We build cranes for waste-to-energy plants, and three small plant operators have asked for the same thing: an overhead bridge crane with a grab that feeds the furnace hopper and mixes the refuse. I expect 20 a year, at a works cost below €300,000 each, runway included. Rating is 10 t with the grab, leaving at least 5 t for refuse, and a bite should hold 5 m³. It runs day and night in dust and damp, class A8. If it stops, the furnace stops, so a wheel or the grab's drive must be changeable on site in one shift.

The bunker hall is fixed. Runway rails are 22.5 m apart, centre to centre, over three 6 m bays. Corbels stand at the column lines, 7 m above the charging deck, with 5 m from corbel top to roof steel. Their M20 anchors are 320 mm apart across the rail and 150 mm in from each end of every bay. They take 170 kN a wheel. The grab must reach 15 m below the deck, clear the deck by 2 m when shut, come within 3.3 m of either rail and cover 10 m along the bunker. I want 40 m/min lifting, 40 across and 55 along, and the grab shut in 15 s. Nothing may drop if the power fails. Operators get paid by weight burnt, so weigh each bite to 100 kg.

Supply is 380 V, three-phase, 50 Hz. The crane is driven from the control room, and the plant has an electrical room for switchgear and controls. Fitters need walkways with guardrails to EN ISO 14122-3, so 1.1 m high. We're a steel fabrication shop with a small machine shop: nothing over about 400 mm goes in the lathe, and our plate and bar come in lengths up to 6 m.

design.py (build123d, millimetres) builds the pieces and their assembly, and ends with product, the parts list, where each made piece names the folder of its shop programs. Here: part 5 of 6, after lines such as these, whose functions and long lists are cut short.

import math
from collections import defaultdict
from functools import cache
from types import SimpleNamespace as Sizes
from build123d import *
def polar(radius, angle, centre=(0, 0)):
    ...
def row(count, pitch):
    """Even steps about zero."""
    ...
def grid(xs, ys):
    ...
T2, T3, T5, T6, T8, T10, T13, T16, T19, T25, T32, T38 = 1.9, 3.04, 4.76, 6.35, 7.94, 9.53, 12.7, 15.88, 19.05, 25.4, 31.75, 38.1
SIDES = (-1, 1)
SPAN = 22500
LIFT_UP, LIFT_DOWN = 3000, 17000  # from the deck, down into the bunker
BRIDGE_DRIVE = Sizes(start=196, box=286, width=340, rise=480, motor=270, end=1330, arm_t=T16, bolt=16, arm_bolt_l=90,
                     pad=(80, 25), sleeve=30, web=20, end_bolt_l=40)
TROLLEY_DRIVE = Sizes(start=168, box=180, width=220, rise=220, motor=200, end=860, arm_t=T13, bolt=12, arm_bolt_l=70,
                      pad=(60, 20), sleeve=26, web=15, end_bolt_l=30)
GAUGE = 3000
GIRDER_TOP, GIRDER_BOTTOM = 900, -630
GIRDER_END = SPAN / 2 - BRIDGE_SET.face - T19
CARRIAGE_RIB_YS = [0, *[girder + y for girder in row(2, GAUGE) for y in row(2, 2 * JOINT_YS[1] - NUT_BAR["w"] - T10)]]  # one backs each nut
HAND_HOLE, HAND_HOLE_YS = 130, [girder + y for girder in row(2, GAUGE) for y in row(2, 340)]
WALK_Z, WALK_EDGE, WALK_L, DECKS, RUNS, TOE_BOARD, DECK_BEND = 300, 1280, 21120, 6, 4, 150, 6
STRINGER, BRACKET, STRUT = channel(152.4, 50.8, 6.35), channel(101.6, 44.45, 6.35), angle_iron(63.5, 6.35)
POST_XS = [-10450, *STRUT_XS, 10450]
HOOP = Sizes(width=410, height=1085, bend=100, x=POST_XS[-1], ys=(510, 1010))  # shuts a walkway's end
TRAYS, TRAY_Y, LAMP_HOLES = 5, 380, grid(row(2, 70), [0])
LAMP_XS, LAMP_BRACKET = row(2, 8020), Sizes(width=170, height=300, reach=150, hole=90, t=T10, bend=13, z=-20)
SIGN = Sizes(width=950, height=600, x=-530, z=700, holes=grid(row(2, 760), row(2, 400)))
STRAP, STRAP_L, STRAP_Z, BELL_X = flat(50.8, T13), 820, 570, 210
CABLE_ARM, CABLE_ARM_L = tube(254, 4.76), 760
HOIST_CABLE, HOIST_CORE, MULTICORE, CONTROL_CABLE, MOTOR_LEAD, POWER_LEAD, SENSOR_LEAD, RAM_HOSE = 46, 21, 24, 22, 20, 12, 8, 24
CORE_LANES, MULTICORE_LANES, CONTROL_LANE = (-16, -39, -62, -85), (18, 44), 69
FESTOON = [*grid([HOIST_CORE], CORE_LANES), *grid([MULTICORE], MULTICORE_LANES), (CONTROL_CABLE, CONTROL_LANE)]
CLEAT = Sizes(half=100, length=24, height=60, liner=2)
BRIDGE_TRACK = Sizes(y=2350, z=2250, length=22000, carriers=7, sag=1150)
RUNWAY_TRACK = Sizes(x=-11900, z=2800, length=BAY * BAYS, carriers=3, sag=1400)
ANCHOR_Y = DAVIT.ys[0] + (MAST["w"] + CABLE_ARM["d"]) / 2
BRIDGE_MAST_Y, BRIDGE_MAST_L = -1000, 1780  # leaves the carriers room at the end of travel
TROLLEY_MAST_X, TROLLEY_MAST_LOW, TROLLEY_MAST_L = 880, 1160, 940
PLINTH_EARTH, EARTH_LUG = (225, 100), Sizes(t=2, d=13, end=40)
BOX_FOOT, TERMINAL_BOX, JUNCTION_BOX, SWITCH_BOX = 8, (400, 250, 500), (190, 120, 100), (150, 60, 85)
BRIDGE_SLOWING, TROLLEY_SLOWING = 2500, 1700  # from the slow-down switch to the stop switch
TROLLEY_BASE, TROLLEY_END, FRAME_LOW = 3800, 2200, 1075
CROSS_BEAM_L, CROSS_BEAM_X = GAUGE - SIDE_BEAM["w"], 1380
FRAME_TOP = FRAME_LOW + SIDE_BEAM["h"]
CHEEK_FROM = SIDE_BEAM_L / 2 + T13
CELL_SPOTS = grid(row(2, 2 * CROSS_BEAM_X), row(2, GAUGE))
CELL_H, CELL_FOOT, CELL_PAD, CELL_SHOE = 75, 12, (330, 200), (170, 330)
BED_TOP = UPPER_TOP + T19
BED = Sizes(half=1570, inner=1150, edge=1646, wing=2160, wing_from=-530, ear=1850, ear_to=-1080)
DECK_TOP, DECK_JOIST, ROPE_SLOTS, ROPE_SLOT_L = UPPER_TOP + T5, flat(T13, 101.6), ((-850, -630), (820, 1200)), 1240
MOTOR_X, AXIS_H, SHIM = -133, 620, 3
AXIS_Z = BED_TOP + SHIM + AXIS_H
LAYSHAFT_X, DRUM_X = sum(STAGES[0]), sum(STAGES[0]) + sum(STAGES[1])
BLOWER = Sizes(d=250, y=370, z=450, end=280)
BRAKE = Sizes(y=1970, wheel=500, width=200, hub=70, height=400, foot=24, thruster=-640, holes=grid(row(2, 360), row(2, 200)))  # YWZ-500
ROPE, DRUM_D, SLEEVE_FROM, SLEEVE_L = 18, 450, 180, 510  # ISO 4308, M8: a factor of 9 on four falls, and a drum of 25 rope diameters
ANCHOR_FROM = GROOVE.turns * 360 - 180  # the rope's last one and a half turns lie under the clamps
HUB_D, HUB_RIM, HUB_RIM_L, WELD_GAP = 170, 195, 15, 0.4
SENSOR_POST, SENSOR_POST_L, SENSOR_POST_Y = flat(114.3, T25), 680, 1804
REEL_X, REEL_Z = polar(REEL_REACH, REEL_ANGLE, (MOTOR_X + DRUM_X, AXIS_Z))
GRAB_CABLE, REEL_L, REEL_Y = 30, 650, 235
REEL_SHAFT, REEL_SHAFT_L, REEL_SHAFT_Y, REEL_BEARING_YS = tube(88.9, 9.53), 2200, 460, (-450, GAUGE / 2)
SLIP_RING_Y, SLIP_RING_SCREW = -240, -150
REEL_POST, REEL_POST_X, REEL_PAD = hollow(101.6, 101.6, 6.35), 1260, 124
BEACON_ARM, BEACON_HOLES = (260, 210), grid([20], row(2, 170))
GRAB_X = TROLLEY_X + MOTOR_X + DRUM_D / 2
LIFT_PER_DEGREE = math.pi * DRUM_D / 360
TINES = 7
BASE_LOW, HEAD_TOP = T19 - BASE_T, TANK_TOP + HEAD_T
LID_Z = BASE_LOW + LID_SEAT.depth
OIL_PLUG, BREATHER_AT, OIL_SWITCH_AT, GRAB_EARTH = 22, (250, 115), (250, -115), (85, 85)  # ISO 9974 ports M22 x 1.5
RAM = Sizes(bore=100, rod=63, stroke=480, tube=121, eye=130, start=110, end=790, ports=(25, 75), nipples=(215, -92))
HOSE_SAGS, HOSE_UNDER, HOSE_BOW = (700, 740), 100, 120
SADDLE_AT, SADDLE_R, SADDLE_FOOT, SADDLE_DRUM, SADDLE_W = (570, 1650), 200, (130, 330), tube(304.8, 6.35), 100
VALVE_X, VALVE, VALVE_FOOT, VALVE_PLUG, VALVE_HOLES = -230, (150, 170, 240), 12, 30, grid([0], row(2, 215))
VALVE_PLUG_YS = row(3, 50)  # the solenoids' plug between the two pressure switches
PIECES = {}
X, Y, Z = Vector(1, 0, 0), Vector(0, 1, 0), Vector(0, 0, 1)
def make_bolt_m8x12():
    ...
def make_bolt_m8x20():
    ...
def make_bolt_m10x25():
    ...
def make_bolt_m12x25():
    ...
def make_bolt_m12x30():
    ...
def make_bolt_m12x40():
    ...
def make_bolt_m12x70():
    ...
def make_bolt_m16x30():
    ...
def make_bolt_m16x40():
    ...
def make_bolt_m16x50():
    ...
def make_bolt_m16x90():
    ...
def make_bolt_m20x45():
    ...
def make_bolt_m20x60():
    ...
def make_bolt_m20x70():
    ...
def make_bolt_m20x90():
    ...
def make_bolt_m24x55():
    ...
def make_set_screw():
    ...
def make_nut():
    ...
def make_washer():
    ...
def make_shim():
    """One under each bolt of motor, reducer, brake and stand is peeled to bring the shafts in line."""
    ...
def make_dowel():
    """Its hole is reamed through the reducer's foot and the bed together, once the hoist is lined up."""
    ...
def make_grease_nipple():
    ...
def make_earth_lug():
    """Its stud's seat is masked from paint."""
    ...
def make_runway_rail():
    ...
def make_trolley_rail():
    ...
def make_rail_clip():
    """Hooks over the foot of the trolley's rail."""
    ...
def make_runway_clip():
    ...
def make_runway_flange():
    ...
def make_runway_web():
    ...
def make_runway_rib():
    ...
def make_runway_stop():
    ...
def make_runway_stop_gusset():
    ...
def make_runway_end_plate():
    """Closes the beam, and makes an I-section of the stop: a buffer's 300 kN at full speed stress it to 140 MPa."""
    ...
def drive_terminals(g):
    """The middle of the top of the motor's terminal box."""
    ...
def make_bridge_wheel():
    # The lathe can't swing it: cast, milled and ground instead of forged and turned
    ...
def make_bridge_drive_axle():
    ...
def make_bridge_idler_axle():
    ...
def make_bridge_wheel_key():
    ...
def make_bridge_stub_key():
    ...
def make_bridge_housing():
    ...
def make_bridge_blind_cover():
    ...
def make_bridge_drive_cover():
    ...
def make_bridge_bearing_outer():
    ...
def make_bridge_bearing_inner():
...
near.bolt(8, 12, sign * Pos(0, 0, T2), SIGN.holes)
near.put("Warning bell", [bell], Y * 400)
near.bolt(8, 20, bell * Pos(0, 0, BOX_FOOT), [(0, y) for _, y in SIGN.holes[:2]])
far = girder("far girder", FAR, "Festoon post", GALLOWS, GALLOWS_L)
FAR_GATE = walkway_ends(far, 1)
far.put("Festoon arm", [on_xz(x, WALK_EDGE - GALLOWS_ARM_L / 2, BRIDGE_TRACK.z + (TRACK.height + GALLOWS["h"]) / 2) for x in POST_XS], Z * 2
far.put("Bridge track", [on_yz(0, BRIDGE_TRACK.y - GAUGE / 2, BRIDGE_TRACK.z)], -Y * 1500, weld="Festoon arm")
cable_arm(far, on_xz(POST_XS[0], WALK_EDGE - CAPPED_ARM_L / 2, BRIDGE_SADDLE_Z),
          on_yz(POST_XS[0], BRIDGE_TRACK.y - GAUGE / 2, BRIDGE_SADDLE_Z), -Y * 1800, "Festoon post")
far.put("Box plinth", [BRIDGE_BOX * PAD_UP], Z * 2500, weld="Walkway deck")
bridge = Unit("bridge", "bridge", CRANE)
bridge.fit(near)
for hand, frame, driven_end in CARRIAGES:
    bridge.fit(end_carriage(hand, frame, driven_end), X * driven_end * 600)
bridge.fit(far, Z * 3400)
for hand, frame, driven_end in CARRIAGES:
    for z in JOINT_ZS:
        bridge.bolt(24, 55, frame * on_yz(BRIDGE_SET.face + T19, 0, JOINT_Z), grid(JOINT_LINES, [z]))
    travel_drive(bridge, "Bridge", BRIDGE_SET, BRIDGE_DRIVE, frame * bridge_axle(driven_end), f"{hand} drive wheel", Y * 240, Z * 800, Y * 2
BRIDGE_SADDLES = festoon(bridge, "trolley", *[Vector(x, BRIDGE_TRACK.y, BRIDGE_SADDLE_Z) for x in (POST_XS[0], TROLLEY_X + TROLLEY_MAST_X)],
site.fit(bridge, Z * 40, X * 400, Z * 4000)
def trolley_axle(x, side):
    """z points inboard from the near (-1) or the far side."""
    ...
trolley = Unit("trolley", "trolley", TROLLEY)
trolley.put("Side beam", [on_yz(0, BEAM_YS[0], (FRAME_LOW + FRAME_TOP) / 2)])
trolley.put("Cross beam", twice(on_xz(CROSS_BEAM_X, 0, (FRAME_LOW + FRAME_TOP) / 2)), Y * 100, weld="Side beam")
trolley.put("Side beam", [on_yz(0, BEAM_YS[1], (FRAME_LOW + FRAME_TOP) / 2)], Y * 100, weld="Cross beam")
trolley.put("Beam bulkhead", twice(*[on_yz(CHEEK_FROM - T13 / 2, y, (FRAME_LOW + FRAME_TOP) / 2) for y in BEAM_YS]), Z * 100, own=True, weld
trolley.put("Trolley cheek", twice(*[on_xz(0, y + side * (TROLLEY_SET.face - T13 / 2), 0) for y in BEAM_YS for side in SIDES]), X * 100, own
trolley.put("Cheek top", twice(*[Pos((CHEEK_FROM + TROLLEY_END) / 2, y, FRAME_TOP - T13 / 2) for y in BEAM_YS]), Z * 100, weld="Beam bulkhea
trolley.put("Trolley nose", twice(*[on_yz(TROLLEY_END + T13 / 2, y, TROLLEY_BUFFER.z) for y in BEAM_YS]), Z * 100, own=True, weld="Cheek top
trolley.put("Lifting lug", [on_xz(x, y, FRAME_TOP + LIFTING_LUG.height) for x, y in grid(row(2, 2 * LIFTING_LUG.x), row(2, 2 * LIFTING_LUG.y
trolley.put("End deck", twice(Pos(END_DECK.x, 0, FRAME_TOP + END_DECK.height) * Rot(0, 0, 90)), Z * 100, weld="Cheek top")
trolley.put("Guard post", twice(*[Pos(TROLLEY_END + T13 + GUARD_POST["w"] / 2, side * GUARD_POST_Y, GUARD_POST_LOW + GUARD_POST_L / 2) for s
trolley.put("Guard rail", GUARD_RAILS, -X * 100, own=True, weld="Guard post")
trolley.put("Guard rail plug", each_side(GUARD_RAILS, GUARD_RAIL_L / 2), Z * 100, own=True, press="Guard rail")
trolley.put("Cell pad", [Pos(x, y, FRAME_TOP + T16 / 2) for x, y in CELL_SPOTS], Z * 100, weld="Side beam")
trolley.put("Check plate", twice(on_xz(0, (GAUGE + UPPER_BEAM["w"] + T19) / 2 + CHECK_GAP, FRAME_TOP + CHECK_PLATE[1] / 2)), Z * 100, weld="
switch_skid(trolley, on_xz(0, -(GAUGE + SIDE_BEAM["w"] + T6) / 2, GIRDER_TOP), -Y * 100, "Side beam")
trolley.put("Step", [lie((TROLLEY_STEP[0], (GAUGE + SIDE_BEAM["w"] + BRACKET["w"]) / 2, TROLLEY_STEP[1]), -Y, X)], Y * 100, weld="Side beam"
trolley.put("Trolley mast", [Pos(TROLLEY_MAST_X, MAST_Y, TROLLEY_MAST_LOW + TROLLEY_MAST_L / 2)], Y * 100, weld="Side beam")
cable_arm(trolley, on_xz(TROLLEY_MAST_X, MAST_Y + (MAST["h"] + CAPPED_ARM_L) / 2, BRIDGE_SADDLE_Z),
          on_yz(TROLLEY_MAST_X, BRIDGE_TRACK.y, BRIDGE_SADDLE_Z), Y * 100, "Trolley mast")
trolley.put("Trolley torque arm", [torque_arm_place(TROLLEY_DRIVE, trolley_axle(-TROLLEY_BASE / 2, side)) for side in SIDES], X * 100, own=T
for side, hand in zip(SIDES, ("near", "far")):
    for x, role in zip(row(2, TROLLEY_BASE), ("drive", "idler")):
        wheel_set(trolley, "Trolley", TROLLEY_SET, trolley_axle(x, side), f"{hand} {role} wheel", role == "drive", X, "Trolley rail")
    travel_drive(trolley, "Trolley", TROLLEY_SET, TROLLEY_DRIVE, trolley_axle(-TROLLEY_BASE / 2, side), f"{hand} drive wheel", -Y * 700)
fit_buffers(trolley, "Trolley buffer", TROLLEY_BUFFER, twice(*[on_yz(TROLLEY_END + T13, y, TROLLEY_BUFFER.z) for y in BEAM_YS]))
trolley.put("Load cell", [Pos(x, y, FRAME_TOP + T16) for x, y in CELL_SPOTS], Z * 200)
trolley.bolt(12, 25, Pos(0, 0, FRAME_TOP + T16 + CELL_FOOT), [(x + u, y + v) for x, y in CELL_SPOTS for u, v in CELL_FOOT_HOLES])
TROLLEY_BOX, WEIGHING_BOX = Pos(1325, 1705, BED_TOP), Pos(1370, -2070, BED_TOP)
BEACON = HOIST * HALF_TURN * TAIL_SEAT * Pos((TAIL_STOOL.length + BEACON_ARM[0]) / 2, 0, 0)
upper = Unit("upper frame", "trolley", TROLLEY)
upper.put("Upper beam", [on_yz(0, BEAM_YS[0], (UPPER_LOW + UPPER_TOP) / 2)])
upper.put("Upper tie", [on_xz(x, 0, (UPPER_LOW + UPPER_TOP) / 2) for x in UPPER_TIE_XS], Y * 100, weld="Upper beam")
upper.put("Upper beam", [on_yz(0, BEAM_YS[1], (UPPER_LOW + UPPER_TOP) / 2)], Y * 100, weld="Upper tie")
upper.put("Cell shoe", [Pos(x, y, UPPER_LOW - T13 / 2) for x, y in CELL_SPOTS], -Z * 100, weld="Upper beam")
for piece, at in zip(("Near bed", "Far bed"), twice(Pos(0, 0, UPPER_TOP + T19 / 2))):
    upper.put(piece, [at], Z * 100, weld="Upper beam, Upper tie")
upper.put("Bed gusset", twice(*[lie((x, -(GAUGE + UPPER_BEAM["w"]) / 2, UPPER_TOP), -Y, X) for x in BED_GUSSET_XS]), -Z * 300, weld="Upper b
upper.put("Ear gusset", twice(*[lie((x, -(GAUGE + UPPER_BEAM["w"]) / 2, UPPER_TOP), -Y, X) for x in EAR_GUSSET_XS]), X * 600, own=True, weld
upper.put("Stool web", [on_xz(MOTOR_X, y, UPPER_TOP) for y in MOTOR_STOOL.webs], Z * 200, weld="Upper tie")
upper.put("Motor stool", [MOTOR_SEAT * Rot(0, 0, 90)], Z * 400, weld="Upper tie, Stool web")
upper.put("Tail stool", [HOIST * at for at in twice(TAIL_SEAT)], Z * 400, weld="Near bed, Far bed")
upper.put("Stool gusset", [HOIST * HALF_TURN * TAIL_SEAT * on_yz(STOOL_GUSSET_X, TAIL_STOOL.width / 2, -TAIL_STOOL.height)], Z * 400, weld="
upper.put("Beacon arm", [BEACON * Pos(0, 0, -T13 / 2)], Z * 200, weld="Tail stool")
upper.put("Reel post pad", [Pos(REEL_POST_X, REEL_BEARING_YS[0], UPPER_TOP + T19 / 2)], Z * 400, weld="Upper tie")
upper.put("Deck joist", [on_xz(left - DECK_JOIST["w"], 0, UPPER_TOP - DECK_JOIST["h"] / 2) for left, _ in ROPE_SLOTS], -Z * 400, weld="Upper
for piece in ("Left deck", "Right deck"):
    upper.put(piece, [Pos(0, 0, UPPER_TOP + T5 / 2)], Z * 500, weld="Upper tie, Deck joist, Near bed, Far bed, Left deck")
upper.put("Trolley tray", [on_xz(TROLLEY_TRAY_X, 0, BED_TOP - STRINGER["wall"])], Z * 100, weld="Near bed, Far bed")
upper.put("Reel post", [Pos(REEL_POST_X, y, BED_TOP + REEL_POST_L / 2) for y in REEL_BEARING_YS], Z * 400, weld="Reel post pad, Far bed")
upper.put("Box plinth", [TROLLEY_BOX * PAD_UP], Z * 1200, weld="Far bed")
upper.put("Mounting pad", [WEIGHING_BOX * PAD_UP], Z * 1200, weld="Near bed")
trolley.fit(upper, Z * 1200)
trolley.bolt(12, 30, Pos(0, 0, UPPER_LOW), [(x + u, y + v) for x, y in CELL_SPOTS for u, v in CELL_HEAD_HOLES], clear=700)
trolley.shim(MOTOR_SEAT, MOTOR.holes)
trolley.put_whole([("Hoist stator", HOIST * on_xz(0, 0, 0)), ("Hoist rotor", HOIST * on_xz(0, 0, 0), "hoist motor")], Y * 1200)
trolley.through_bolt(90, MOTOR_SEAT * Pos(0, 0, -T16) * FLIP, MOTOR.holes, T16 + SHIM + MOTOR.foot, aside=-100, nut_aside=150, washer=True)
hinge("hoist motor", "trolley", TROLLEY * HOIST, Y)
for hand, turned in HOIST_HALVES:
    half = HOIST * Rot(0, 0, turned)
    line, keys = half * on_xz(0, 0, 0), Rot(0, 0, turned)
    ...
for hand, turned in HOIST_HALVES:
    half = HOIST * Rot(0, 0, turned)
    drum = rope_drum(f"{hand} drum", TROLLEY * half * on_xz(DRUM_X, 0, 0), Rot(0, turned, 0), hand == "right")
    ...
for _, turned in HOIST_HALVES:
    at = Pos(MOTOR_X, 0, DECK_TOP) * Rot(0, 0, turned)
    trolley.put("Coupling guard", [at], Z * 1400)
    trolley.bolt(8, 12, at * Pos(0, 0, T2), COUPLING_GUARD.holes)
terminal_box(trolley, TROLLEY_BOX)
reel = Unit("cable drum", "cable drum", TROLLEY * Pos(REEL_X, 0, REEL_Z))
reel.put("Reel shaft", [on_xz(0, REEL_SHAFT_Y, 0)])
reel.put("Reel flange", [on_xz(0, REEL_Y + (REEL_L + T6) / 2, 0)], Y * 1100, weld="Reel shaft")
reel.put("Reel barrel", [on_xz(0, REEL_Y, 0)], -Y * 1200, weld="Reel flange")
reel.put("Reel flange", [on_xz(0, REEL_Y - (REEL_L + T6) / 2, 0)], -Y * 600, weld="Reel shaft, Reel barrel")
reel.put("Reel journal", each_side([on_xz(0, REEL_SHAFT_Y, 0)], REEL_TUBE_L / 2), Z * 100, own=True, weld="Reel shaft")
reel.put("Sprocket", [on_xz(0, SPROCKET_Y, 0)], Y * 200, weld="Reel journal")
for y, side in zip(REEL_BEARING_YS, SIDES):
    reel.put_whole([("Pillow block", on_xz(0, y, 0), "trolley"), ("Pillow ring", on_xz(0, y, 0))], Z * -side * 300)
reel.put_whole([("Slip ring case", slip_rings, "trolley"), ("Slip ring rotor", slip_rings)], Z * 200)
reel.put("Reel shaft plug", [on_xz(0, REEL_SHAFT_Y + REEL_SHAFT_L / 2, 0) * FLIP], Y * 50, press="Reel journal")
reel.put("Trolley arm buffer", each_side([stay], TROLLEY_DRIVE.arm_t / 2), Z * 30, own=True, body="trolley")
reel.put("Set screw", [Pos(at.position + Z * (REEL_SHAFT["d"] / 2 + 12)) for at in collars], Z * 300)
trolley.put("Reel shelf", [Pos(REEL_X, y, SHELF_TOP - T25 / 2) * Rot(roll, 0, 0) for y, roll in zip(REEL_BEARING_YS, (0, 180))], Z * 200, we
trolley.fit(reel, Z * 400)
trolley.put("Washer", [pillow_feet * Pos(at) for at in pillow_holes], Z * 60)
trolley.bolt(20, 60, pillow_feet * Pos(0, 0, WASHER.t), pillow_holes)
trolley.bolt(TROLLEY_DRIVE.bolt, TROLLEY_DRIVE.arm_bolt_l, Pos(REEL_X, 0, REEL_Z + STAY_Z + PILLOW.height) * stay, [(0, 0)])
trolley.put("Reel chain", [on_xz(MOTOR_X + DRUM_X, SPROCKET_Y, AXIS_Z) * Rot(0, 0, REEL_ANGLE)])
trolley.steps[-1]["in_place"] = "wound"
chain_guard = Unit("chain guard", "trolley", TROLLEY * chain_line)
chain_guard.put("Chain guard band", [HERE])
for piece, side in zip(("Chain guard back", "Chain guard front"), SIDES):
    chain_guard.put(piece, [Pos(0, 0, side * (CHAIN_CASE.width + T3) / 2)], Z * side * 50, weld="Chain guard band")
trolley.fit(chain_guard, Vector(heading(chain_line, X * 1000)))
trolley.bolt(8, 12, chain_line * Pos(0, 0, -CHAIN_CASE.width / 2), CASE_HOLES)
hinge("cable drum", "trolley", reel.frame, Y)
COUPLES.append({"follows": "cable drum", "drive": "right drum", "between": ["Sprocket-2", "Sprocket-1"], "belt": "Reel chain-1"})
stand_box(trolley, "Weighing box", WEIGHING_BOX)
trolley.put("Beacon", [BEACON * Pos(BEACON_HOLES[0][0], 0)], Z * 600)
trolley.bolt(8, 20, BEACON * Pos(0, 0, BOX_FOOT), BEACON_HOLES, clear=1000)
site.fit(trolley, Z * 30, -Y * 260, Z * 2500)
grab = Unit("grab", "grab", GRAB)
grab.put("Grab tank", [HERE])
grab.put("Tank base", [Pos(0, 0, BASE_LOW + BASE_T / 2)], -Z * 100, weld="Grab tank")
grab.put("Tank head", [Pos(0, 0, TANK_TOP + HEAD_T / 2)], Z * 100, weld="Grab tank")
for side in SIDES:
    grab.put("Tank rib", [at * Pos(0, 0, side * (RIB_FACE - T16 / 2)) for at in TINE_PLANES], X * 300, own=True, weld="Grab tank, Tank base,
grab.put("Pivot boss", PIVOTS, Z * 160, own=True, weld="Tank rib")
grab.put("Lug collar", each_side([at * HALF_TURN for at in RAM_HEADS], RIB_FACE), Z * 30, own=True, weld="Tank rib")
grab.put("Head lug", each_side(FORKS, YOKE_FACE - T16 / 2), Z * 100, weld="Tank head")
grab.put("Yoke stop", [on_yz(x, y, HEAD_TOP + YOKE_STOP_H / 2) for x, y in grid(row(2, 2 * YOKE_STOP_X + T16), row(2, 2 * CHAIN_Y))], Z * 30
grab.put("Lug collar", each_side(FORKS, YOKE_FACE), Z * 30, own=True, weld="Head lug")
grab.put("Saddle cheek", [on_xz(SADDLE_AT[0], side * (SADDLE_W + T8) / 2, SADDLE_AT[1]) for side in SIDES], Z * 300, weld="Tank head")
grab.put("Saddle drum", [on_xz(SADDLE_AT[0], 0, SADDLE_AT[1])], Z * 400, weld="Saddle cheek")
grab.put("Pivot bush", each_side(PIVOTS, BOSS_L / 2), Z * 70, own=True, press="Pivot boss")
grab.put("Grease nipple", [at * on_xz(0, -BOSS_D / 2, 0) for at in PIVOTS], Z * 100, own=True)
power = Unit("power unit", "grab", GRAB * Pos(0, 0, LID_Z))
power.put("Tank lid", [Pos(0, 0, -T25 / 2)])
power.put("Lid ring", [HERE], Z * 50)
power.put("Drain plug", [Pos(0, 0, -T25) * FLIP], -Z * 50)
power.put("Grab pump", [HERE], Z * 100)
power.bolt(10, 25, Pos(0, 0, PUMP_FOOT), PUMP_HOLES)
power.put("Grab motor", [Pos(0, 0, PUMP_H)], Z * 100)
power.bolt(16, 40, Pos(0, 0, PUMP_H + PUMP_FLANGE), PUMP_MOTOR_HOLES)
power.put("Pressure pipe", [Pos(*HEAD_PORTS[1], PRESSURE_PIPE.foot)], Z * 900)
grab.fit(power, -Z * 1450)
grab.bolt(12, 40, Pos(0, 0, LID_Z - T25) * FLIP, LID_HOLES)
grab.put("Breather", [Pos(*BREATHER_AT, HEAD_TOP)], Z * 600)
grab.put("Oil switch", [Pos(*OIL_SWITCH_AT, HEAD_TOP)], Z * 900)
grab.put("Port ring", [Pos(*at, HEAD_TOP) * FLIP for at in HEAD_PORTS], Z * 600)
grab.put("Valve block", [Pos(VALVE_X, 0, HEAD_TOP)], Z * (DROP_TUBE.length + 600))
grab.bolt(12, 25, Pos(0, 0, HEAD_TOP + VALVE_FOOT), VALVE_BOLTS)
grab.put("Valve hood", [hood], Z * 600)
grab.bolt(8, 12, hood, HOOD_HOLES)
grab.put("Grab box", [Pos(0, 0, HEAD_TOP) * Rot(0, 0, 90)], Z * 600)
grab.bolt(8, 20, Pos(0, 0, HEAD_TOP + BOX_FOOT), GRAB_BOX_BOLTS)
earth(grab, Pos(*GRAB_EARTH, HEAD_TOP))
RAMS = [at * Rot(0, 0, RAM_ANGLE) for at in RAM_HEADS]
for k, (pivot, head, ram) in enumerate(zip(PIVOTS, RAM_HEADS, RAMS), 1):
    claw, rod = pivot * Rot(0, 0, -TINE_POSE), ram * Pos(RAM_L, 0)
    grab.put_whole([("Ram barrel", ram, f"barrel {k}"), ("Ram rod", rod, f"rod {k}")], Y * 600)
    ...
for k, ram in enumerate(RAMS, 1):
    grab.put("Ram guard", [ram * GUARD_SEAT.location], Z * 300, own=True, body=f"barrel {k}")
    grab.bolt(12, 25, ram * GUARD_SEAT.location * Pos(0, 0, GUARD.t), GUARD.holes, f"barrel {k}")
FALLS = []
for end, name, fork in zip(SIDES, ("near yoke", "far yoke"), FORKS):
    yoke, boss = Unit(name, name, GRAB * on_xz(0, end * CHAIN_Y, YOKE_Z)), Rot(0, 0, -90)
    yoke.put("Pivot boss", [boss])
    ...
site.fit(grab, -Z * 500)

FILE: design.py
JOINTS.append({"name": "hoist", "type": "cord", "on": "trolley", "moves": "grab", "at": point(CRANE, (GRAB_X, 0, AXIS_Z)), "axis": [0, 0, -1], "range": [-LIFT_UP, LIFT_DOWN]})
COUPLES.append({"follows": "hoist", "drive": "right drum", "ratio": round(LIFT_PER_DEGREE, 4), "drum": "Right hand drum sleeve-1"})


# ================================================================ ropes, hoses and cables
# The glands of the bought boxes and the clips along fixed leads are left undrawn
BEND_RATIO = 3.6
ROPE_LEAVES, REEL_TURNS, REEL_PITCH, COIL_STEP = 3, 14, 30.5, 45  # the turn at which a rope runs off; at the bottom 3.5 dead turns stay on before the clamps
BOX_X, BOX_Y, BOX_TOP = TERMINAL_BOX[0] / 2 - 3, TERMINAL_BOX[1] / 2 - 3, TERMINAL_BOX[2] + T13


def cable(d, through, finish="black rubber"):
    CABLES.append({"d": d, "finish": finish, "through": through})


def passing(body, frame, at, way):
    return [body, point(frame, at), heading(frame, Vector(way).normalized())]


def laid(d, body, frame, *corners):
    """Straight runs with round bends."""
    corners = [Vector(corner) for corner in corners]
    ways = [(b - a).normalized() for a, b in zip(corners, corners[1:])]
    stops = [(corners[0], ways[0])]
    for corner, before, after in zip(corners[1:], ways, ways[1:]):
        radius, half = BEND_RATIO * d, math.radians(before.get_angle(after) / 2)
        back, apex = radius * math.tan(half), corner + (after - before).normalized() * (radius / math.cos(half) - radius)
        stops += [(corner - before * back, before), *[(apex, before + after)] * (half > 0.4), (corner + after * back, after)]
    return [passing(body, frame, *stop) for stop in [*stops, (corners[-1], ways[-1])]]


def run(start, *legs):
    """Corners from a start; each leg names the coordinates that change."""
    corners = [dict(zip("xyz", start))]
    for leg in legs:
        corners.append(corners[-1] | leg)
    return [tuple(corner.values()) for corner in corners]


def lead(d, unit, start, *legs):
    cable(d, laid(d, unit.body, unit.frame, *run(start, *legs)))


def coiled(body, frame, stops, hand=1):
    """Round the frame's z axis through (radius, angle, z)."""
    return [passing(body, frame, (*polar(r, a), z), (*polar(hand, a + 90), 0)) for r, a, z in stops]


def hanging(top, bottom, carried="grab"):
    return [passing(body, HERE, at, bottom - top) for body, at in (("trolley", top), (carried, bottom))]


def festooned(d, saddles, shift, sag):
    way, r, stops = (saddles[-1][1] - saddles[0][1]).normalized(), (CABLE_ARM["d"] + d) / 2 + CLEAT.liner, []
    for (body, at), (_, then) in zip(saddles, saddles[1:] + saddles[-1:]):
        for lean in (-60, -30, 0, 30, 60):
            up, along = polar(1, lean)
            stops.append(passing(body, CRANE, at + shift + (Z * up + way * along) * r, way * up - Z * along))
        stops.append(passing(body, CRANE, (at + then) / 2 + shift - Z * sag, way))
    return stops[:-1]


to = dict
runway_box, bridge_box, trolley_box, weighing_box = (at.position for at in (RUNWAY_BOX, FAR * BRIDGE_BOX, TROLLEY_BOX, WEIGHING_BOX))

# ---------------------------------------------------------------- festoons
for d, lane in FESTOON:
    stacked = lane in CORE_LANES[2:]  # along the end carriage, two of the hoist's cores lie on the other two
    rise = run(runway_box + (60 + 1.5 * lane, 0, BOX_TOP), to(z=250), to(x=RUNWAY_TRACK.x + lane, y=ANCHOR_Y - 200, z=700), to(z=RUNWAY_SADDLE_Z - 200))
    drop = run((RUNWAY_TRACK.x + lane, BRIDGE_MAST_Y + 240 - lane, RUNWAY_SADDLE_Z - 300), to(z=GIRDER_TOP + d / 2 + 1 + stacked * d),
               to(x=lane + stacked * (CORE_LANES[0] - CORE_LANES[2]) - SPAN / 2 - 24), to(y=bridge_box.Y - lane), to(x=-GIRDER_END + 200), to(x=-WALK_L / 2, z=WALK_Z + 120), to(x=bridge_box.X - BOX_X))
    cable(d, laid(d, "runway", CRANE, *rise) + festooned(d, RUNWAY_SADDLES, X * lane, RUNWAY_TRACK.sag) + laid(d, "bridge", CRANE, *drop))
    rise = run(bridge_box + (0, 20 + 1.2 * lane, BOX_TOP), to(z=1100), to(x=POST_XS[0] - 200, y=BRIDGE_TRACK.y + lane, z=1600), to(z=BRIDGE_SADDLE_Z - 200))
    drop = run((TROLLEY_MAST_X + 180, BRIDGE_TRACK.y + lane, BRIDGE_SADDLE_Z - 150), to(z=1600), to(x=trolley_box.X + 100 + lane), to(y=2100 + lane, z=BED_TOP + 180), to(y=trolley_box.Y + BOX_Y))
    cable(d, laid(d, "bridge", CRANE, *rise) + festooned(d, BRIDGE_SADDLES, Y * lane, BRIDGE_TRACK.sag) + laid(d, "trolley", TROLLEY, *drop))

# ---------------------------------------------------------------- leads on runway and bridge
SWITCH_X, SWITCH_Y, GLAND_Z = SWITCH_BOX[0] / 2 - 3, SWITCH_BOX[1] / 2 - 3, T13 + 35
for lane, at in zip((0, 12), RUNWAY_SWITCHES[::2]):
    switch = (LEFT * at).position
    lead(SENSOR_LEAD, site, runway_box + (-150 - lane, BOX_Y, 100), to(y=runway_box.Y + 400), to(z=-1000 - lane), to(x=switch.X + 90 + lane), to(z=switch.Z + 20),
         to(x=switch.X + 50 + lane, y=runway_box.Y + 620, z=switch.Z + SENSOR_LEAD), to(y=switch.Y - 400), to(x=switch.X, y=switch.Y - 200, z=switch.Z + GLAND_Z), to(y=switch.Y - SWITCH_X))
for unit, switches, apart in ((left_beam, RUNWAY_SWITCHES, BRIDGE_SLOWING), (near, GIRDER_SWITCHES, TROLLEY_SLOWING)):
    for at in switches[::2]:
        link = run((SWITCH_X, 0, GLAND_Z), to(x=160), to(x=300, z=5), to(x=apart - 300), to(x=apart - 160, z=GLAND_Z), to(x=apart - SWITCH_X))
        cable(SENSOR_LEAD, laid(SENSOR_LEAD, unit.body, unit.frame * at, *link))
TRAY_LINE, STRINGER_LINE, STRINGER_Z = -GAUGE / 2 - TRAY_Y, 25 - GAUGE / 2 - WALK_EDGE, WALK_Z - STRINGER["w"] + 10
LAMP_LINE, LAMP_Z = 65 - GAUGE / 2 - WALK_EDGE - LAMP_BRACKET.hole, LAMP_BRACKET.z - 50


def bridge_lead(d, lane, *legs):
    """From the bridge's box over the left end carriage to the near walkway."""
    lead(d, bridge, bridge_box + (-160, lane - 110, BOX_TOP), to(z=GIRDER_TOP + 30), to(x=bridge_box.X - 500, y=GAUGE / 2 + 180 + lane, z=GIRDER_TOP + d / 2 + 1), to(x=-GIRDER_END - 15 - lane), *legs)


def tray_lead(d, lane, *legs):
    bridge_lead(d, lane, to(y=TRAY_LINE + 20 - lane), to(x=-GIRDER_END + 150), to(x=-WALK_L / 2 - 100, z=WALK_Z + T8 + d / 2), *legs)


def to_lamp(x, drop):
    return to(x=x), to(y=STRINGER_LINE + 110 + drop), to(z=LAMP_Z - drop), to(y=LAMP_LINE)


motor_gland = (LEFT * bridge_axle(-1) * Pos(drive_terminals(BRIDGE_DRIVE))).position + (0, BRIDGE_DRIVE.motor * 0.275, -45)
for lane, at in zip((-6, 4), GIRDER_SWITCHES[::-2]):
    switch = (NEAR * at).position
    tray_lead(SENSOR_LEAD, lane, to(x=switch.X), to(z=switch.Z + GLAND_Z), to(y=switch.Y - SWITCH_Y))
tray_lead(MOTOR_LEAD, 27, to(x=HOOP.x - 250), to(x=HOOP.x - 100, z=NEAR_GATE.Z), to(x=30 - motor_gland.X), to(y=motor_gland.Y + 85), to(z=motor_gland.Z), to(y=motor_gland.Y))
tray_lead(SENSOR_LEAD, -16, to(x=HOOP.x - 600), to(x=HOOP.x - 500, z=NEAR_GATE.Z), to(x=HOOP.x - 400), to(y=NEAR_GATE.Y), to(x=NEAR_GATE.X))
lead(SENSOR_LEAD, bridge, bridge_box + (BOX_X, -90, 60), to(x=bridge_box.X + 300), to(x=bridge_box.X + 500, z=WALK_Z + 5), to(x=HOOP.x - 600), to(x=HOOP.x - 200, y=FAR_GATE.Y, z=FAR_GATE.Z), to(x=FAR_GATE.X))
bridge_lead(POWER_LEAD, 46, to(y=TRAY_LINE - 100), to(x=-GIRDER_END + 150), to(x=-WALK_L / 2 - 100, z=STRINGER_Z), to(y=STRINGER_LINE), *to_lamp(LAMP_XS[0], 0))
bridge_lead(MOTOR_LEAD, 65, to(y=motor_gland.Y + 200), to(x=motor_gland.X - 300), to(x=motor_gland.X, z=motor_gland.Z), to(y=motor_gland.Y))
to_bell = to(x=BELL_X + 170), to(y=STRINGER_LINE + 110), to(z=STRINGER_Z - 70), to(y=STRINGER_LINE - 70), to(z=SIGN.z + 120), to(x=BELL_X + 65)
for drop, onward in ((25, to_bell), (50, to_lamp(LAMP_XS[1], 0))):
    lead(POWER_LEAD, bridge, (LAMP_XS[0], LAMP_LINE, LAMP_Z - drop), to(y=STRINGER_LINE + 110 + drop), to(z=STRINGER_Z + drop), to(y=STRINGER_LINE), *onward)
sensor = (LEFT * DISTANCE_SENSOR).position
lead(SENSOR_LEAD, bridge, bridge_box + (-BOX_X, 95, 60), to(x=-WALK_L / 2), to(x=sensor.X + 250, y=sensor.Y, z=sensor.Z + GLAND_Z), to(x=sensor.X + SWITCH_Y))

# ---------------------------------------------------------------- leads on the trolley
ON_BED, ON_FRAME, CELL_Z, THRUSTER_Z = BED_TOP + 8, FRAME_TOP - 35, FRAME_TOP + T16 + CELL_H / 2, AXIS_Z - 180
RIGHT_X, LEFT_X, ENCODER_END = MOTOR_X + DRUM_X, MOTOR_X - DRUM_X, SENSOR_POST_Y + T25 / 2 + 120


def trolley_lead(d, lane, *legs):
    lead(d, trolley, trolley_box + (lane, -BOX_Y, 50 + 2 * d), *legs)


for d, lane, y in ((HOIST_CABLE, 15, 60), (SENSOR_LEAD, 45, -60)):
    trolley_lead(d, lane, to(y=700 + y), to(x=MOTOR_X + 420, z=DECK_TOP + d), to(y=y), to(z=AXIS_Z + MOTOR_BOX_TOP - 60), to(x=MOTOR_X + 130))
trolley_lead(POWER_LEAD, 162, to(y=1400), to(y=1250, z=BED_TOP + 53), to(y=860), to(x=REEL_POST_X), to(x=MOTOR_X + BLOWER.end + 60, z=DECK_TOP + POWER_LEAD),
             to(y=BLOWER.y), to(z=AXIS_Z + BLOWER.z), to(x=MOTOR_X + BLOWER.end))
trolley_lead(GRAB_CABLE, 70, to(y=1450), to(y=1200, z=BED_TOP + GRAB_CABLE / 2 + 1), to(y=REEL_BEARING_YS[0] + SLIP_RING_Y), to(z=REEL_Z), to(x=REEL_X + 95))
for d, lane, *legs in ((SENSOR_LEAD, 0, to(x=BEACON.position.X - BEACON_HOLES[0][0]), to(z=BEACON.position.Z + 90), to(y=40 - GAUGE / 2)),
                       (SENSOR_LEAD, 12, to(x=LEFT_X + 220 + POWER_LEAD * 2), to(y=-1680), to(z=AXIS_Z), to(x=LEFT_X + 60)),
                       (POWER_LEAD, 26, to(x=MOTOR_X + BRAKE.thruster), to(y=190 - BRAKE.y), to(z=THRUSTER_Z), to(y=105 - BRAKE.y))):
    trolley_lead(d, 95 + lane, to(y=1400), to(y=1250, z=ON_BED), to(y=-BED.inner - 15 - lane), *legs)
trolley_lead(SENSOR_LEAD, 135, to(y=1400), to(y=1250, z=ON_BED), to(y=-ENCODER_END + 30), to(x=RIGHT_X), to(z=AXIS_Z - 45))
trolley_lead(SENSOR_LEAD, 147, to(y=1400), to(y=1250, z=ON_BED), to(y=-1850), to(x=weighing_box.X + 60, y=-1950, z=BED_TOP + GLAND_Z), to(y=weighing_box.Y + JUNCTION_BOX[1] / 2 - 3))
lead(SENSOR_LEAD, trolley, trolley_box + (-150, -25, BOX_TOP), to(z=AXIS_Z), to(x=RIGHT_X + 60))
lead(POWER_LEAD, trolley, trolley_box + (-BOX_X, 85, THRUSTER_Z - BED_TOP), to(x=850), to(y=BRAKE.y), to(x=MOTOR_X - BRAKE.thruster + 105))
lead(SENSOR_LEAD, trolley, trolley_box + (-BOX_X, 85, THRUSTER_Z - BED_TOP - 20), to(x=700), to(z=ON_BED), to(x=500, y=ENCODER_END - 30), to(x=LEFT_X), to(z=AXIS_Z - 45))

for side in SIDES:
    motor_gland = (trolley_axle(-TROLLEY_BASE / 2, side) * Pos(drive_terminals(TROLLEY_DRIVE))).position + (TROLLEY_DRIVE.motor * 0.275, 0, -25)
    lead(MOTOR_LEAD, trolley, trolley_box + (BOX_X, -40 * side, 80), to(x=1650 - 20 * side), to(y=1180 + 20 * side), to(z=ON_FRAME), to(x=CROSS_BEAM_X + 50 - 20 * side),
         to(x=CROSS_BEAM_X - 50, y=side * (CROSS_BEAM_L / 2 - 12)), to(x=-CHEEK_FROM), to(y=motor_gland.Y),
         to(x=motor_gland.X + 135), to(x=motor_gland.X + 45, z=motor_gland.Z), to(x=motor_gland.X))
for lane, (x, y) in zip(row(4, 12), CELL_SPOTS):
    along = [to(y=-CROSS_BEAM_L / 2 + 60 + lane), to(x=x - 30 * (y > 0))]
    across = [to(y=-1100, z=ON_FRAME + MOTOR_LEAD), to(y=1100), to(x=x, y=1300, z=CELL_Z)] * (y > 0)
    lead(SENSOR_LEAD, trolley, weighing_box + (JUNCTION_BOX[0] / 2 - 3, -lane, GLAND_Z), to(x=BED.half + 40 + lane), to(z=CELL_Z + lane - 3), *along, *across, to(y=y - math.copysign(80, y)))

# ---------------------------------------------------------------- ropes and the grab's cable
for side, end, rocker, socket in FALLS:
    drum = TROLLEY * on_xz(MOTOR_X + side * DRUM_X, 0, AXIS_Z)
    turns = [(DRUM_D / 2 + 0.5, angle, -end * (SLEEVE_FROM + groove_z(angle))) for angle in range(ROPE_LEAVES * 360, ANCHOR_FROM + 1, COIL_STEP)]
    cable(ROPE, coiled("right drum" if side > 0 else "left drum", drum, turns), "blackened steel")
    cable(ROPE, hanging(Vector(CABLES[-1]["through"][0][1]), socket, rocker), "blackened steel")
coil = coiled("cable drum", reel.frame * on_xz(0, 0, 0), [(DRUM_D / 2 + 2, a, -a / 360 * REEL_PITCH) for a in range(0, REEL_TURNS * 360 + 90, COIL_STEP)])
tail = run((0, REEL_Y + REEL_L / 2 + 40, DRUM_D / 2 + 8), to(y=REEL_SHAFT_Y - REEL_SLOT_Z + 55), to(z=0), to(y=REEL_SHAFT_Y - REEL_SHAFT_L / 2))
cable(GRAB_CABLE, coil + laid(GRAB_CABLE, "cable drum", reel.frame, *tail))
grip = coiled("grab", GRAB * on_xz(SADDLE_AT[0], 0, SADDLE_AT[1]), [((SADDLE_DRUM["d"] + GRAB_CABLE) / 2 + 1, -a, (a - 225) / 360 * REEL_PITCH) for a in range(-45, 495, COIL_STEP)], -1)
GRAB_BOX_X, GRAB_GLAND_Z = JUNCTION_BOX[1] / 2 - 3, HEAD_TOP + 1.5 * VALVE_PLUG
leave, beside_sockets = Vector(coil[0][1]), (FALLS[1][-1] + FALLS[3][-1]) / 2 + X * 100
cable(GRAB_CABLE, [*hanging(leave, beside_sockets), *grip, passing("grab", GRAB, (GRAB_BOX_X, 0, GRAB_GLAND_Z), -X)])

# ---------------------------------------------------------------- leads and hoses on the grab
# The motor's lead has two turns of slack, so that it is drawn through the head before the power unit goes in.
spare = coiled("grab", GRAB, [(130, a, HEAD_TOP - 100 - a / 9) for a in range(0, 721, COIL_STEP)])
cable(CONTROL_CABLE, [passing("grab", GRAB, (0, 0, HEAD_TOP), -Z), passing("grab", GRAB, (40, -85, HEAD_TOP - 90), X - Y * 0.4), *spare,
                      passing("grab", GRAB, (40, 85, HEAD_TOP - 190), -X - Y * 0.4), passing("grab", GRAB, (0, 0, LID_Z + PUMP_H + PUMP_MOTOR_H), -Z)])
for y in VALVE_PLUG_YS:
    lead(SENSOR_LEAD, grab, (-GRAB_BOX_X, y, GRAB_GLAND_Z), to(x=VALVE_X + VALVE[0] / 2 + VALVE_PLUG))
lead(SENSOR_LEAD, grab, (GRAB_BOX_X, -75, GRAB_GLAND_Z), to(x=100), to(x=180, y=OIL_SWITCH_AT[1]), to(x=OIL_SWITCH_AT[0] - VALVE_PLUG / 2))


def at_ram(k, port, way):
    return passing(f"barrel {k + 1}", GRAB * RAMS[k], Vector(RAM.nipples) + Z * port, X * way)


def from_valve(y, z, drop, sag):
    return laid(RAM_HOSE, "grab", GRAB, *run((VALVE_X - VALVE[0] / 2, y, HEAD_TOP + z), to(x=drop[0]), to(y=drop[1]), to(z=sag + 150)))


def hose(start, k, port, sag):
    """Hangs in a bow from its start to a port of that ram."""
    end = at_ram(k, port, -1)
    a, b = (Vector(at) + Vector(way) * reach for (_, at, way), reach in ((start[-1], HOSE_BOW), (end, -HOSE_BOW)))
    cable(RAM_HOSE, [*start, passing(end[0], HERE, ((a.X + b.X) / 2, (a.Y + b.Y) / 2, GRAB.position.Z + sag), (b.X - a.X, b.Y - a.Y)), end])


# Two rings of DN16 hose, one to shut and one to open, leave the valve block for the first ram and come back to it from the last.
for port, sag in zip(RAM.ports, HOSE_SAGS):
    hose(from_valve(85 - port, 85, (-385 - 0.6 * port, 390 - 0.6 * port), sag), 0, port, sag)
    for k in range(1, TINES):
        hose([at_ram(k - 1, -port, 1)], k, port, sag)
    hose(from_valve(35 - port, 35, (-385 - 0.6 * port, 202 - 0.6 * port), sag - HOSE_UNDER), TINES - 1, -port, sag - HOSE_UNDER)

# ---------------------------------------------------------------- earth: runway, bridge, trolley and grab each have a stud of their own
STUDS = [(POWER_LEAD, body, at * Pos(*PLINTH_EARTH, T13), BOX_X - PLINTH_EARTH[0])
         for body, at in (("runway", CRANE * RUNWAY_BOX), ("bridge", far.frame * BRIDGE_BOX), ("trolley", TROLLEY * TROLLEY_BOX))]
for d, body, at, wall in [*STUDS, (SENSOR_LEAD, "grab", GRAB * Pos(*GRAB_EARTH, HEAD_TOP), GRAB_BOX_X - GRAB_EARTH[0])]:
    bow = run((EARTH_LUG.end, 0, (EARTH_LUG.d + EARTH_LUG.t) / 2), to(x=EARTH_LUG.end + 4 * d), to(z=9 * d), to(x=wall))
    cable(d, laid(d, body, at, *bow), "#8fb02a plastic")

def joins(assembly):
    """Of the copies that each bond names, the pairs that touch."""
    names = [f"{piece}-{k + 1}" for piece in PIECES for k in range(len(PLACES[piece]))]
    solids = dict(zip(names, assembly.children))
    boxes = {name: solid.bounding_box(optimal=False) for name, solid in solids.items()}
    body = {name: owner for owner, copies in BODIES.items() for name in copies}
    found = {}
    for firsts, seconds, kind in BONDS:
        for a, b in grid(firsts, seconds):
            shared = sorted(min(p, q) - max(u, v) for p, q, u, v in zip(boxes[a].max, boxes[b].max, boxes[a].min, boxes[b].min))
            if a != b and body[a] == body[b] and shared[0] > -WELD_GAP and shared[1] > 1 and solids[a].distance_to(solids[b]) < WELD_GAP:
                found[frozenset((a, b))] = [a, b, kind]
    return list(found.values())


if __name__ == "__main__":
    assembly = Compound(children=[
        *[at * make_bolt_m8x12() for at in PLACES["Bolt M8x12"]],  # Bolt M8x12
        *[at * make_bolt_m8x20() for at in PLACES["Bolt M8x20"]],  # Bolt M8x20
        *[at * make_bolt_m10x25() for at in PLACES["Bolt M10x25"]],  # Bolt M10x25
        *[at * make_bolt_m12x25() for at in PLACES["Bolt M12x25"]],  # Bolt M12x25
        *[at * make_bolt_m12x30() for at in PLACES["Bolt M12x30"]],  # Bolt M12x30
        *[at * make_bolt_m12x40() for at in PLACES["Bolt M12x40"]],  # Bolt M12x40
        *[at * make_bolt_m12x70() for at in PLACES["Bolt M12x70"]],  # Bolt M12x70
        *[at * make_bolt_m16x30() for at in PLACES["Bolt M16x30"]],  # Bolt M16x30
        *[at * make_bolt_m16x40() for at in PLACES["Bolt M16x40"]],  # Bolt M16x40
        *[at * make_bolt_m16x50() for at in PLACES["Bolt M16x50"]],  # Bolt M16x50
        *[at * make_bolt_m16x90() for at in PLACES["Bolt M16x90"]],  # Bolt M16x90
        *[at * make_bolt_m20x45() for at in PLACES["Bolt M20x45"]],  # Bolt M20x45
        *[at * make_bolt_m20x60() for at in PLACES["Bolt M20x60"]],  # Bolt M20x60
        *[at * make_bolt_m20x70() for at in PLACES["Bolt M20x70"]],  # Bolt M20x70
        *[at * make_bolt_m20x90() for at in PLACES["Bolt M20x90"]],  # Bolt M20x90
        *[at * make_bolt_m24x55() for at in PLACES["Bolt M24x55"]],  # Bolt M24x55
        *[at * make_set_screw() for at in PLACES["Set screw"]],  # Set screw
        *[at * make_nut() for at in PLACES["Nut"]],  # Nut
        *[at * make_washer() for at in PLACES["Washer"]],  # Washer
        *[at * make_shim() for at in PLACES["Shim"]],  # Shim
        *[at * make_dowel() for at in PLACES["Dowel"]],  # Dowel
        *[at * make_grease_nipple() for at in PLACES["Grease nipple"]],  # Grease nipple
        *[at * make_earth_lug() for at in PLACES["Earth lug"]],  # Earth lug
        *[at * make_runway_rail() for at in PLACES["Runway rail"]],  # Runway rail
        *[at * make_trolley_rail() for at in PLACES["Trolley rail"]],  # Trolley rail
        *[at * make_rail_clip() for at in PLACES["Rail clip"]],  # Rail clip
        *[at * make_runway_clip() for at in PLACES["Runway clip"]],  # Runway clip
        *[at * make_runway_flange() for at in PLACES["Runway flange"]],  # Runway flange
        *[at * make_runway_web() for at in PLACES["Runway web"]],  # Runway web
        *[at * make_runway_rib() for at in PLACES["Runway rib"]],  # Runway rib
        *[at * make_runway_stop() for at in PLACES["Runway stop"]],  # Runway stop
        *[at * make_runway_stop_gusset() for at in PLACES["Runway stop gusset"]],  # Runway stop gusset
        *[at * make_runway_end_plate() for at in PLACES["Runway end plate"]],  # Runway end plate
        *[at * make_bridge_wheel() for at in PLACES["Bridge wheel"]],  # Bridge wheel
        *[at * make_bridge_drive_axle() for at in PLACES["Bridge drive axle"]],  # Bridge drive axle
        *[at * make_bridge_idler_axle() for at in PLACES["Bridge idler axle"]],  # Bridge idler axle
        *[at * make_bridge_wheel_key() for at in PLACES["Bridge wheel key"]],  # Bridge wheel key
        *[at * make_bridge_stub_key() for at in PLACES["Bridge stub key"]],  # Bridge stub key
        *[at * make_bridge_housing() for at in PLACES["Bridge housing"]],  # Bridge housing
        *[at * make_bridge_blind_cover() for at in PLACES["Bridge blind cover"]],  # Bridge blind cover
        *[at * make_bridge_drive_cover() for at in PLACES["Bridge drive cover"]],  # Bridge drive cover
        *[at * make_bridge_bearing_outer() for at in PLACES["Bridge bearing outer"]],  # Bridge bearing outer
        *[at * make_bridge_bearing_inner() for at in PLACES["Bridge bearing inner"]],  # Bridge bearing inner
        *[at * make_bridge_axle_seal() for at in PLACES["Bridge axle seal"]],  # Bridge axle seal
        *[at * make_bridge_stub_seal() for at in PLACES["Bridge stub seal"]],  # Bridge stub seal
        *[at * make_bridge_geared_motor() for at in PLACES["Bridge geared motor"]],  # Bridge geared motor
        *[at * make_bridge_hollow_shaft() for at in PLACES["Bridge hollow shaft"]],  # Bridge hollow shaft
        *[at * make_bridge_torque_arm() for at in PLACES["Bridge torque arm"]],  # Bridge torque arm
        *[at * make_bridge_arm_buffer() for at in PLACES["Bridge arm buffer"]],  # Bridge arm buffer
        *[at * make_trolley_wheel() for at in PLACES["Trolley wheel"]],  # Trolley wheel
        *[at * make_trolley_drive_axle() for at in PLACES["Trolley drive axle"]],  # Trolley drive axle
        *[at * make_trolley_idler_axle() for at in PLACES["Trolley idler axle"]],  # Trolley idler axle
        *[at * make_trolley_wheel_key() for at in PLACES["Trolley wheel key"]],  # Trolley wheel key
        *[at * make_trolley_stub_key() for at in PLACES["Trolley stub key"]],  # Trolley stub key
        *[at * make_trolley_housing() for at in PLACES["Trolley housing"]],  # Trolley housing
        *[at * make_trolley_blind_cover() for at in PLACES["Trolley blind cover"]],  # Trolley blind cover
        *[at * make_trolley_drive_cover() for at in PLACES["Trolley drive cover"]],  # Trolley drive cover
        *[at * make_trolley_bearing_outer() for at in PLACES["Trolley bearing outer"]],  # Trolley bearing outer
        *[at * make_trolley_bearing_inner() for at in PLACES["Trolley bearing inner"]],  # Trolley bearing inner
        *[at * make_trolley_axle_seal() for at in PLACES["Trolley axle seal"]],  # Trolley axle seal
        *[at * make_trolley_stub_seal() for at in PLACES["Trolley stub seal"]],  # Trolley stub seal
        *[at * make_trolley_geared_motor() for at in PLACES["Trolley geared motor"]],  # Trolley geared motor
        *[at * make_trolley_hollow_shaft() for at in PLACES["Trolley hollow shaft"]],  # Trolley hollow shaft
        *[at * make_trolley_torque_arm() for at in PLACES["Trolley torque arm"]],  # Trolley torque arm
        *[at * make_trolley_arm_buffer() for at in PLACES["Trolley arm buffer"]],  # Trolley arm buffer
        *[at * make_carriage_cheek() for at in PLACES["Carriage cheek"]],  # Carriage cheek
        *[at * make_carriage_inner_web() for at in PLACES["Carriage inner web"]],  # Carriage inner web
        *[at * make_carriage_outer_web() for at in PLACES["Carriage outer web"]],  # Carriage outer web
        *[at * make_carriage_top() for at in PLACES["Carriage top"]],  # Carriage top
        *[at * make_carriage_sole() for at in PLACES["Carriage sole"]],  # Carriage sole
        *[at * make_carriage_rib() for at in PLACES["Carriage rib"]],  # Carriage rib
        *[at * make_nut_bar() for at in PLACES["Nut bar"]],  # Nut bar
        *[at * make_carriage_nose() for at in PLACES["Carriage nose"]],  # Carriage nose
        *[at * make_rail_sweep() for at in PLACES["Rail sweep"]],  # Rail sweep
        *[at * make_bridge_buffer() for at in PLACES["Bridge buffer"]],  # Bridge buffer
        *[at * make_trolley_buffer() for at in PLACES["Trolley buffer"]],  # Trolley buffer
        *[at * make_top_flange() for at in PLACES["Top flange"]],  # Top flange
        *[at * make_bottom_flange() for at in PLACES["Bottom flange"]],  # Bottom flange
        *[at * make_haunch_flange() for at in PLACES["Haunch flange"]],  # Haunch flange
        *[at * make_girder_web() for at in PLACES["Girder web"]],  # Girder web
        *[at * make_haunch_web() for at in PLACES["Haunch web"]],  # Haunch web
        *[at * make_diaphragm() for at in PLACES["Diaphragm"]],  # Diaphragm
        *[at * make_end_diaphragm() for at in PLACES["End diaphragm"]],  # End diaphragm
        *[at * make_web_stiffener() for at in PLACES["Web stiffener"]],  # Web stiffener
        *[at * make_girder_end_plate() for at in PLACES["Girder end plate"]],  # Girder end plate
        *[at * make_trolley_stop() for at in PLACES["Trolley stop"]],  # Trolley stop
        *[at * make_trolley_stop_gusset() for at in PLACES["Trolley stop gusset"]],  # Trolley stop gusset
        *[at * make_walkway_bracket() for at in PLACES["Walkway bracket"]],  # Walkway bracket
        *[at * make_walkway_strut() for at in PLACES["Walkway strut"]],  # Walkway strut
        *[at * make_walkway_deck() for at in PLACES["Walkway deck"]],  # Walkway deck
        *[at * make_walkway_stringer() for at in PLACES["Walkway stringer"]],  # Walkway stringer
        *[at * make_cable_tray() for at in PLACES["Cable tray"]],  # Cable tray
        *[at * make_handrail_post() for at in PLACES["Handrail post"]],  # Handrail post
        *[at * make_handrail() for at in PLACES["Handrail"]],  # Handrail
        *[at * make_knee_rail() for at in PLACES["Knee rail"]],  # Knee rail
        *[at * make_end_post() for at in PLACES["End post"]],  # End post
        *[at * make_end_handrail() for at in PLACES["End handrail"]],  # End handrail
        *[at * make_end_hoop() for at in PLACES["End hoop"]],  # End hoop
        *[at * make_landing() for at in PLACES["Landing"]],  # Landing
        *[at * make_step() for at in PLACES["Step"]],  # Step
        *[at * make_gate_post() for at in PLACES["Gate post"]],  # Gate post
        *[at * make_gate_leaf() for at in PLACES["Gate leaf"]],  # Gate leaf
        *[at * make_handrail_plug() for at in PLACES["Handrail plug"]],  # Handrail plug
        *[at * make_knee_rail_plug() for at in PLACES["Knee rail plug"]],  # Knee rail plug
        *[at * make_lamp_bracket() for at in PLACES["Lamp bracket"]],  # Lamp bracket
        *[at * make_lamp_gear() for at in PLACES["Lamp gear"]],  # Lamp gear
        *[at * make_lamp_reflector() for at in PLACES["Lamp reflector"]],  # Lamp reflector
        *[at * make_sign_strap() for at in PLACES["Sign strap"]],  # Sign strap
        *[at * make_capacity_plate() for at in PLACES["Capacity plate"]],  # Capacity plate
        *[at * make_warning_bell() for at in PLACES["Warning bell"]],  # Warning bell
        *[at * make_bridge_track() for at in PLACES["Bridge track"]],  # Bridge track
        *[at * make_runway_track() for at in PLACES["Runway track"]],  # Runway track
        *[at * make_cable_cleat() for at in PLACES["Cable cleat"]],  # Cable cleat
        *[at * make_festoon_carrier() for at in PLACES["Festoon carrier"]],  # Festoon carrier
        *[at * make_festoon_post() for at in PLACES["Festoon post"]],  # Festoon post
        *[at * make_festoon_arm() for at in PLACES["Festoon arm"]],  # Festoon arm
        *[at * make_track_davit() for at in PLACES["Track davit"]],  # Track davit
        *[at * make_cable_arm() for at in PLACES["Cable arm"]],  # Cable arm
        *[at * make_arm_cap() for at in PLACES["Arm cap"]],  # Arm cap
        *[at * make_bridge_mast() for at in PLACES["Bridge mast"]],  # Bridge mast
        *[at * make_trolley_mast() for at in PLACES["Trolley mast"]],  # Trolley mast
        *[at * make_box_plinth() for at in PLACES["Box plinth"]],  # Box plinth
        *[at * make_mounting_pad() for at in PLACES["Mounting pad"]],  # Mounting pad
        *[at * make_switch_skid() for at in PLACES["Switch skid"]],  # Switch skid
        *[at * make_skid_shoe() for at in PLACES["Skid shoe"]],  # Skid shoe
        *[at * make_terminal_box() for at in PLACES["Terminal box"]],  # Terminal box
        *[at * make_stop_button() for at in PLACES["Stop button"]],  # Stop button
        *[at * make_weighing_box() for at in PLACES["Weighing box"]],  # Weighing box
        *[at * make_grab_box() for at in PLACES["Grab box"]],  # Grab box
        *[at * make_limit_switch() for at in PLACES["Limit switch"]],  # Limit switch
        *[at * make_distance_sensor() for at in PLACES["Distance sensor"]],  # Distance sensor
        *[at * make_side_beam() for at in PLACES["Side beam"]],  # Side beam
        *[at * make_cross_beam() for at in PLACES["Cross beam"]],  # Cross beam
        *[at * make_beam_bulkhead() for at in PLACES["Beam bulkhead"]],  # Beam bulkhead
        *[at * make_trolley_cheek() for at in PLACES["Trolley cheek"]],  # Trolley cheek
        *[at * make_cheek_top() for at in PLACES["Cheek top"]],  # Cheek top
        *[at * make_trolley_nose() for at in PLACES["Trolley nose"]],  # Trolley nose
        *[at * make_lifting_lug() for at in PLACES["Lifting lug"]],  # Lifting lug
        *[at * make_end_deck() for at in PLACES["End deck"]],  # End deck
        *[at * make_guard_post() for at in PLACES["Guard post"]],  # Guard post
        *[at * make_guard_rail() for at in PLACES["Guard rail"]],  # Guard rail
        *[at * make_guard_rail_plug() for at in PLACES["Guard rail plug"]],  # Guard rail plug
        *[at * make_cell_pad() for at in PLACES["Cell pad"]],  # Cell pad
        *[at * make_cell_shoe() for at in PLACES["Cell shoe"]],  # Cell shoe
        *[at * make_load_cell() for at in PLACES["Load cell"]],  # Load cell
        *[at * make_check_plate() for at in PLACES["Check plate"]],  # Check plate
        *[at * make_upper_beam() for at in PLACES["Upper beam"]],  # Upper beam
        *[at * make_upper_tie() for at in PLACES["Upper tie"]],  # Upper tie
        *[at * make_near_bed() for at in PLACES["Near bed"]],  # Near bed
        *[at * make_far_bed() for at in PLACES["Far bed"]],  # Far bed
        *[at * make_bed_gusset() for at in PLACES["Bed gusset"]],  # Bed gusset
        *[at * make_ear_gusset() for at in PLACES["Ear gusset"]],  # Ear gusset
        *[at * make_left_deck() for at in PLACES["Left deck"]],  # Left deck
        *[at * make_right_deck() for at in PLACES["Right deck"]],  # Right deck
        *[at * make_deck_joist() for at in PLACES["Deck joist"]],  # Deck joist
        *[at * make_trolley_tray() for at in PLACES["Trolley tray"]],  # Trolley tray
        *[at * make_brake_stool() for at in PLACES["Brake stool"]],  # Brake stool
        *[at * make_brake_guard() for at in PLACES["Brake guard"]],  # Brake guard
        *[at * make_tail_stool() for at in PLACES["Tail stool"]],  # Tail stool
        *[at * make_stool_gusset() for at in PLACES["Stool gusset"]],  # Stool gusset
        *[at * make_motor_stool() for at in PLACES["Motor stool"]],  # Motor stool
        *[at * make_stool_web() for at in PLACES["Stool web"]],  # Stool web
        *[at * make_coupling_guard() for at in PLACES["Coupling guard"]],  # Coupling guard
        *[at * make_encoder_post() for at in PLACES["Encoder post"]],  # Encoder post
        *[at * make_beacon_arm() for at in PLACES["Beacon arm"]],  # Beacon arm
        *[at * make_hoist_stator() for at in PLACES["Hoist stator"]],  # Hoist stator
        *[at * make_hoist_rotor() for at in PLACES["Hoist rotor"]],  # Hoist rotor
        *[at * make_gear_coupling() for at in PLACES["Gear coupling"]],  # Gear coupling
        *[at * make_reducer_case() for at in PLACES["Reducer case"]],  # Reducer case
        *[at * make_reducer_input() for at in PLACES["Reducer input"]],  # Reducer input
        *[at * make_reducer_layshaft() for at in PLACES["Reducer layshaft"]],  # Reducer layshaft
        *[at * make_reducer_output() for at in PLACES["Reducer output"]],  # Reducer output
        *[at * make_brake_wheel() for at in PLACES["Brake wheel"]],  # Brake wheel
        *[at * make_shaft_end_plate() for at in PLACES["Shaft end plate"]],  # Shaft end plate
        *[at * make_brake_frame() for at in PLACES["Brake frame"]],  # Brake frame
        *[at * make_brake_thruster() for at in PLACES["Brake thruster"]],  # Brake thruster
        *[at * make_drum_barrel() for at in PLACES["Drum barrel"]],  # Drum barrel
        *[at * make_drum_head_flange() for at in PLACES["Drum head flange"]],  # Drum head flange
        *[at * make_drum_tail_flange() for at in PLACES["Drum tail flange"]],  # Drum tail flange
        *[at * make_drum_coupling() for at in PLACES["Drum coupling"]],  # Drum coupling
        *[at * make_drive_block() for at in PLACES["Drive block"]],  # Drive block
        *[at * make_drum_stub() for at in PLACES["Drum stub"]],  # Drum stub
        *[at * make_circlip() for at in PLACES["Circlip"]],  # Circlip
        *[at * make_right_hand_drum_sleeve() for at in PLACES["Right hand drum sleeve"]],  # Right hand drum sleeve
        *[at * make_left_hand_drum_sleeve() for at in PLACES["Left hand drum sleeve"]],  # Left hand drum sleeve
        *[at * make_right_hand_rope_end() for at in PLACES["Right hand rope end"]],  # Right hand rope end
        *[at * make_left_hand_rope_end() for at in PLACES["Left hand rope end"]],  # Left hand rope end
        *[at * make_rope_clamp() for at in PLACES["Rope clamp"]],  # Rope clamp
        *[at * make_bearing_stand() for at in PLACES["Bearing stand"]],  # Bearing stand
        *[at * make_stand_foot() for at in PLACES["Stand foot"]],  # Stand foot
        *[at * make_stand_rib() for at in PLACES["Stand rib"]],  # Stand rib
        *[at * make_tail_cover() for at in PLACES["Tail cover"]],  # Tail cover
        *[at * make_drum_encoder() for at in PLACES["Drum encoder"]],  # Drum encoder
        *[at * make_encoder_shaft() for at in PLACES["Encoder shaft"]],  # Encoder shaft
        *[at * make_height_limiter() for at in PLACES["Height limiter"]],  # Height limiter
        *[at * make_limiter_shaft() for at in PLACES["Limiter shaft"]],  # Limiter shaft
        *[at * make_beacon() for at in PLACES["Beacon"]],  # Beacon
        *[at * make_sprocket() for at in PLACES["Sprocket"]],  # Sprocket
        *[at * make_reel_chain() for at in PLACES["Reel chain"]],  # Reel chain
        *[at * make_chain_guard_band() for at in PLACES["Chain guard band"]],  # Chain guard band
        *[at * make_chain_guard_front() for at in PLACES["Chain guard front"]],  # Chain guard front
        *[at * make_chain_guard_back() for at in PLACES["Chain guard back"]],  # Chain guard back
        *[at * make_reel_barrel() for at in PLACES["Reel barrel"]],  # Reel barrel
        *[at * make_reel_flange() for at in PLACES["Reel flange"]],  # Reel flange
        *[at * make_reel_shaft() for at in PLACES["Reel shaft"]],  # Reel shaft
        *[at * make_reel_journal() for at in PLACES["Reel journal"]],  # Reel journal
        *[at * make_reel_shaft_plug() for at in PLACES["Reel shaft plug"]],  # Reel shaft plug
        *[at * make_pillow_block() for at in PLACES["Pillow block"]],  # Pillow block
        *[at * make_pillow_ring() for at in PLACES["Pillow ring"]],  # Pillow ring
        *[at * make_slip_ring_case() for at in PLACES["Slip ring case"]],  # Slip ring case
        *[at * make_slip_ring_rotor() for at in PLACES["Slip ring rotor"]],  # Slip ring rotor
        *[at * make_reel_shelf() for at in PLACES["Reel shelf"]],  # Reel shelf
        *[at * make_reel_post() for at in PLACES["Reel post"]],  # Reel post
        *[at * make_reel_post_pad() for at in PLACES["Reel post pad"]],  # Reel post pad
        *[at * make_grab_tank() for at in PLACES["Grab tank"]],  # Grab tank
        *[at * make_tank_base() for at in PLACES["Tank base"]],  # Tank base
        *[at * make_tank_head() for at in PLACES["Tank head"]],  # Tank head
        *[at * make_tank_lid() for at in PLACES["Tank lid"]],  # Tank lid
        *[at * make_lid_ring() for at in PLACES["Lid ring"]],  # Lid ring
        *[at * make_port_ring() for at in PLACES["Port ring"]],  # Port ring
        *[at * make_drain_plug() for at in PLACES["Drain plug"]],  # Drain plug
        *[at * make_breather() for at in PLACES["Breather"]],  # Breather
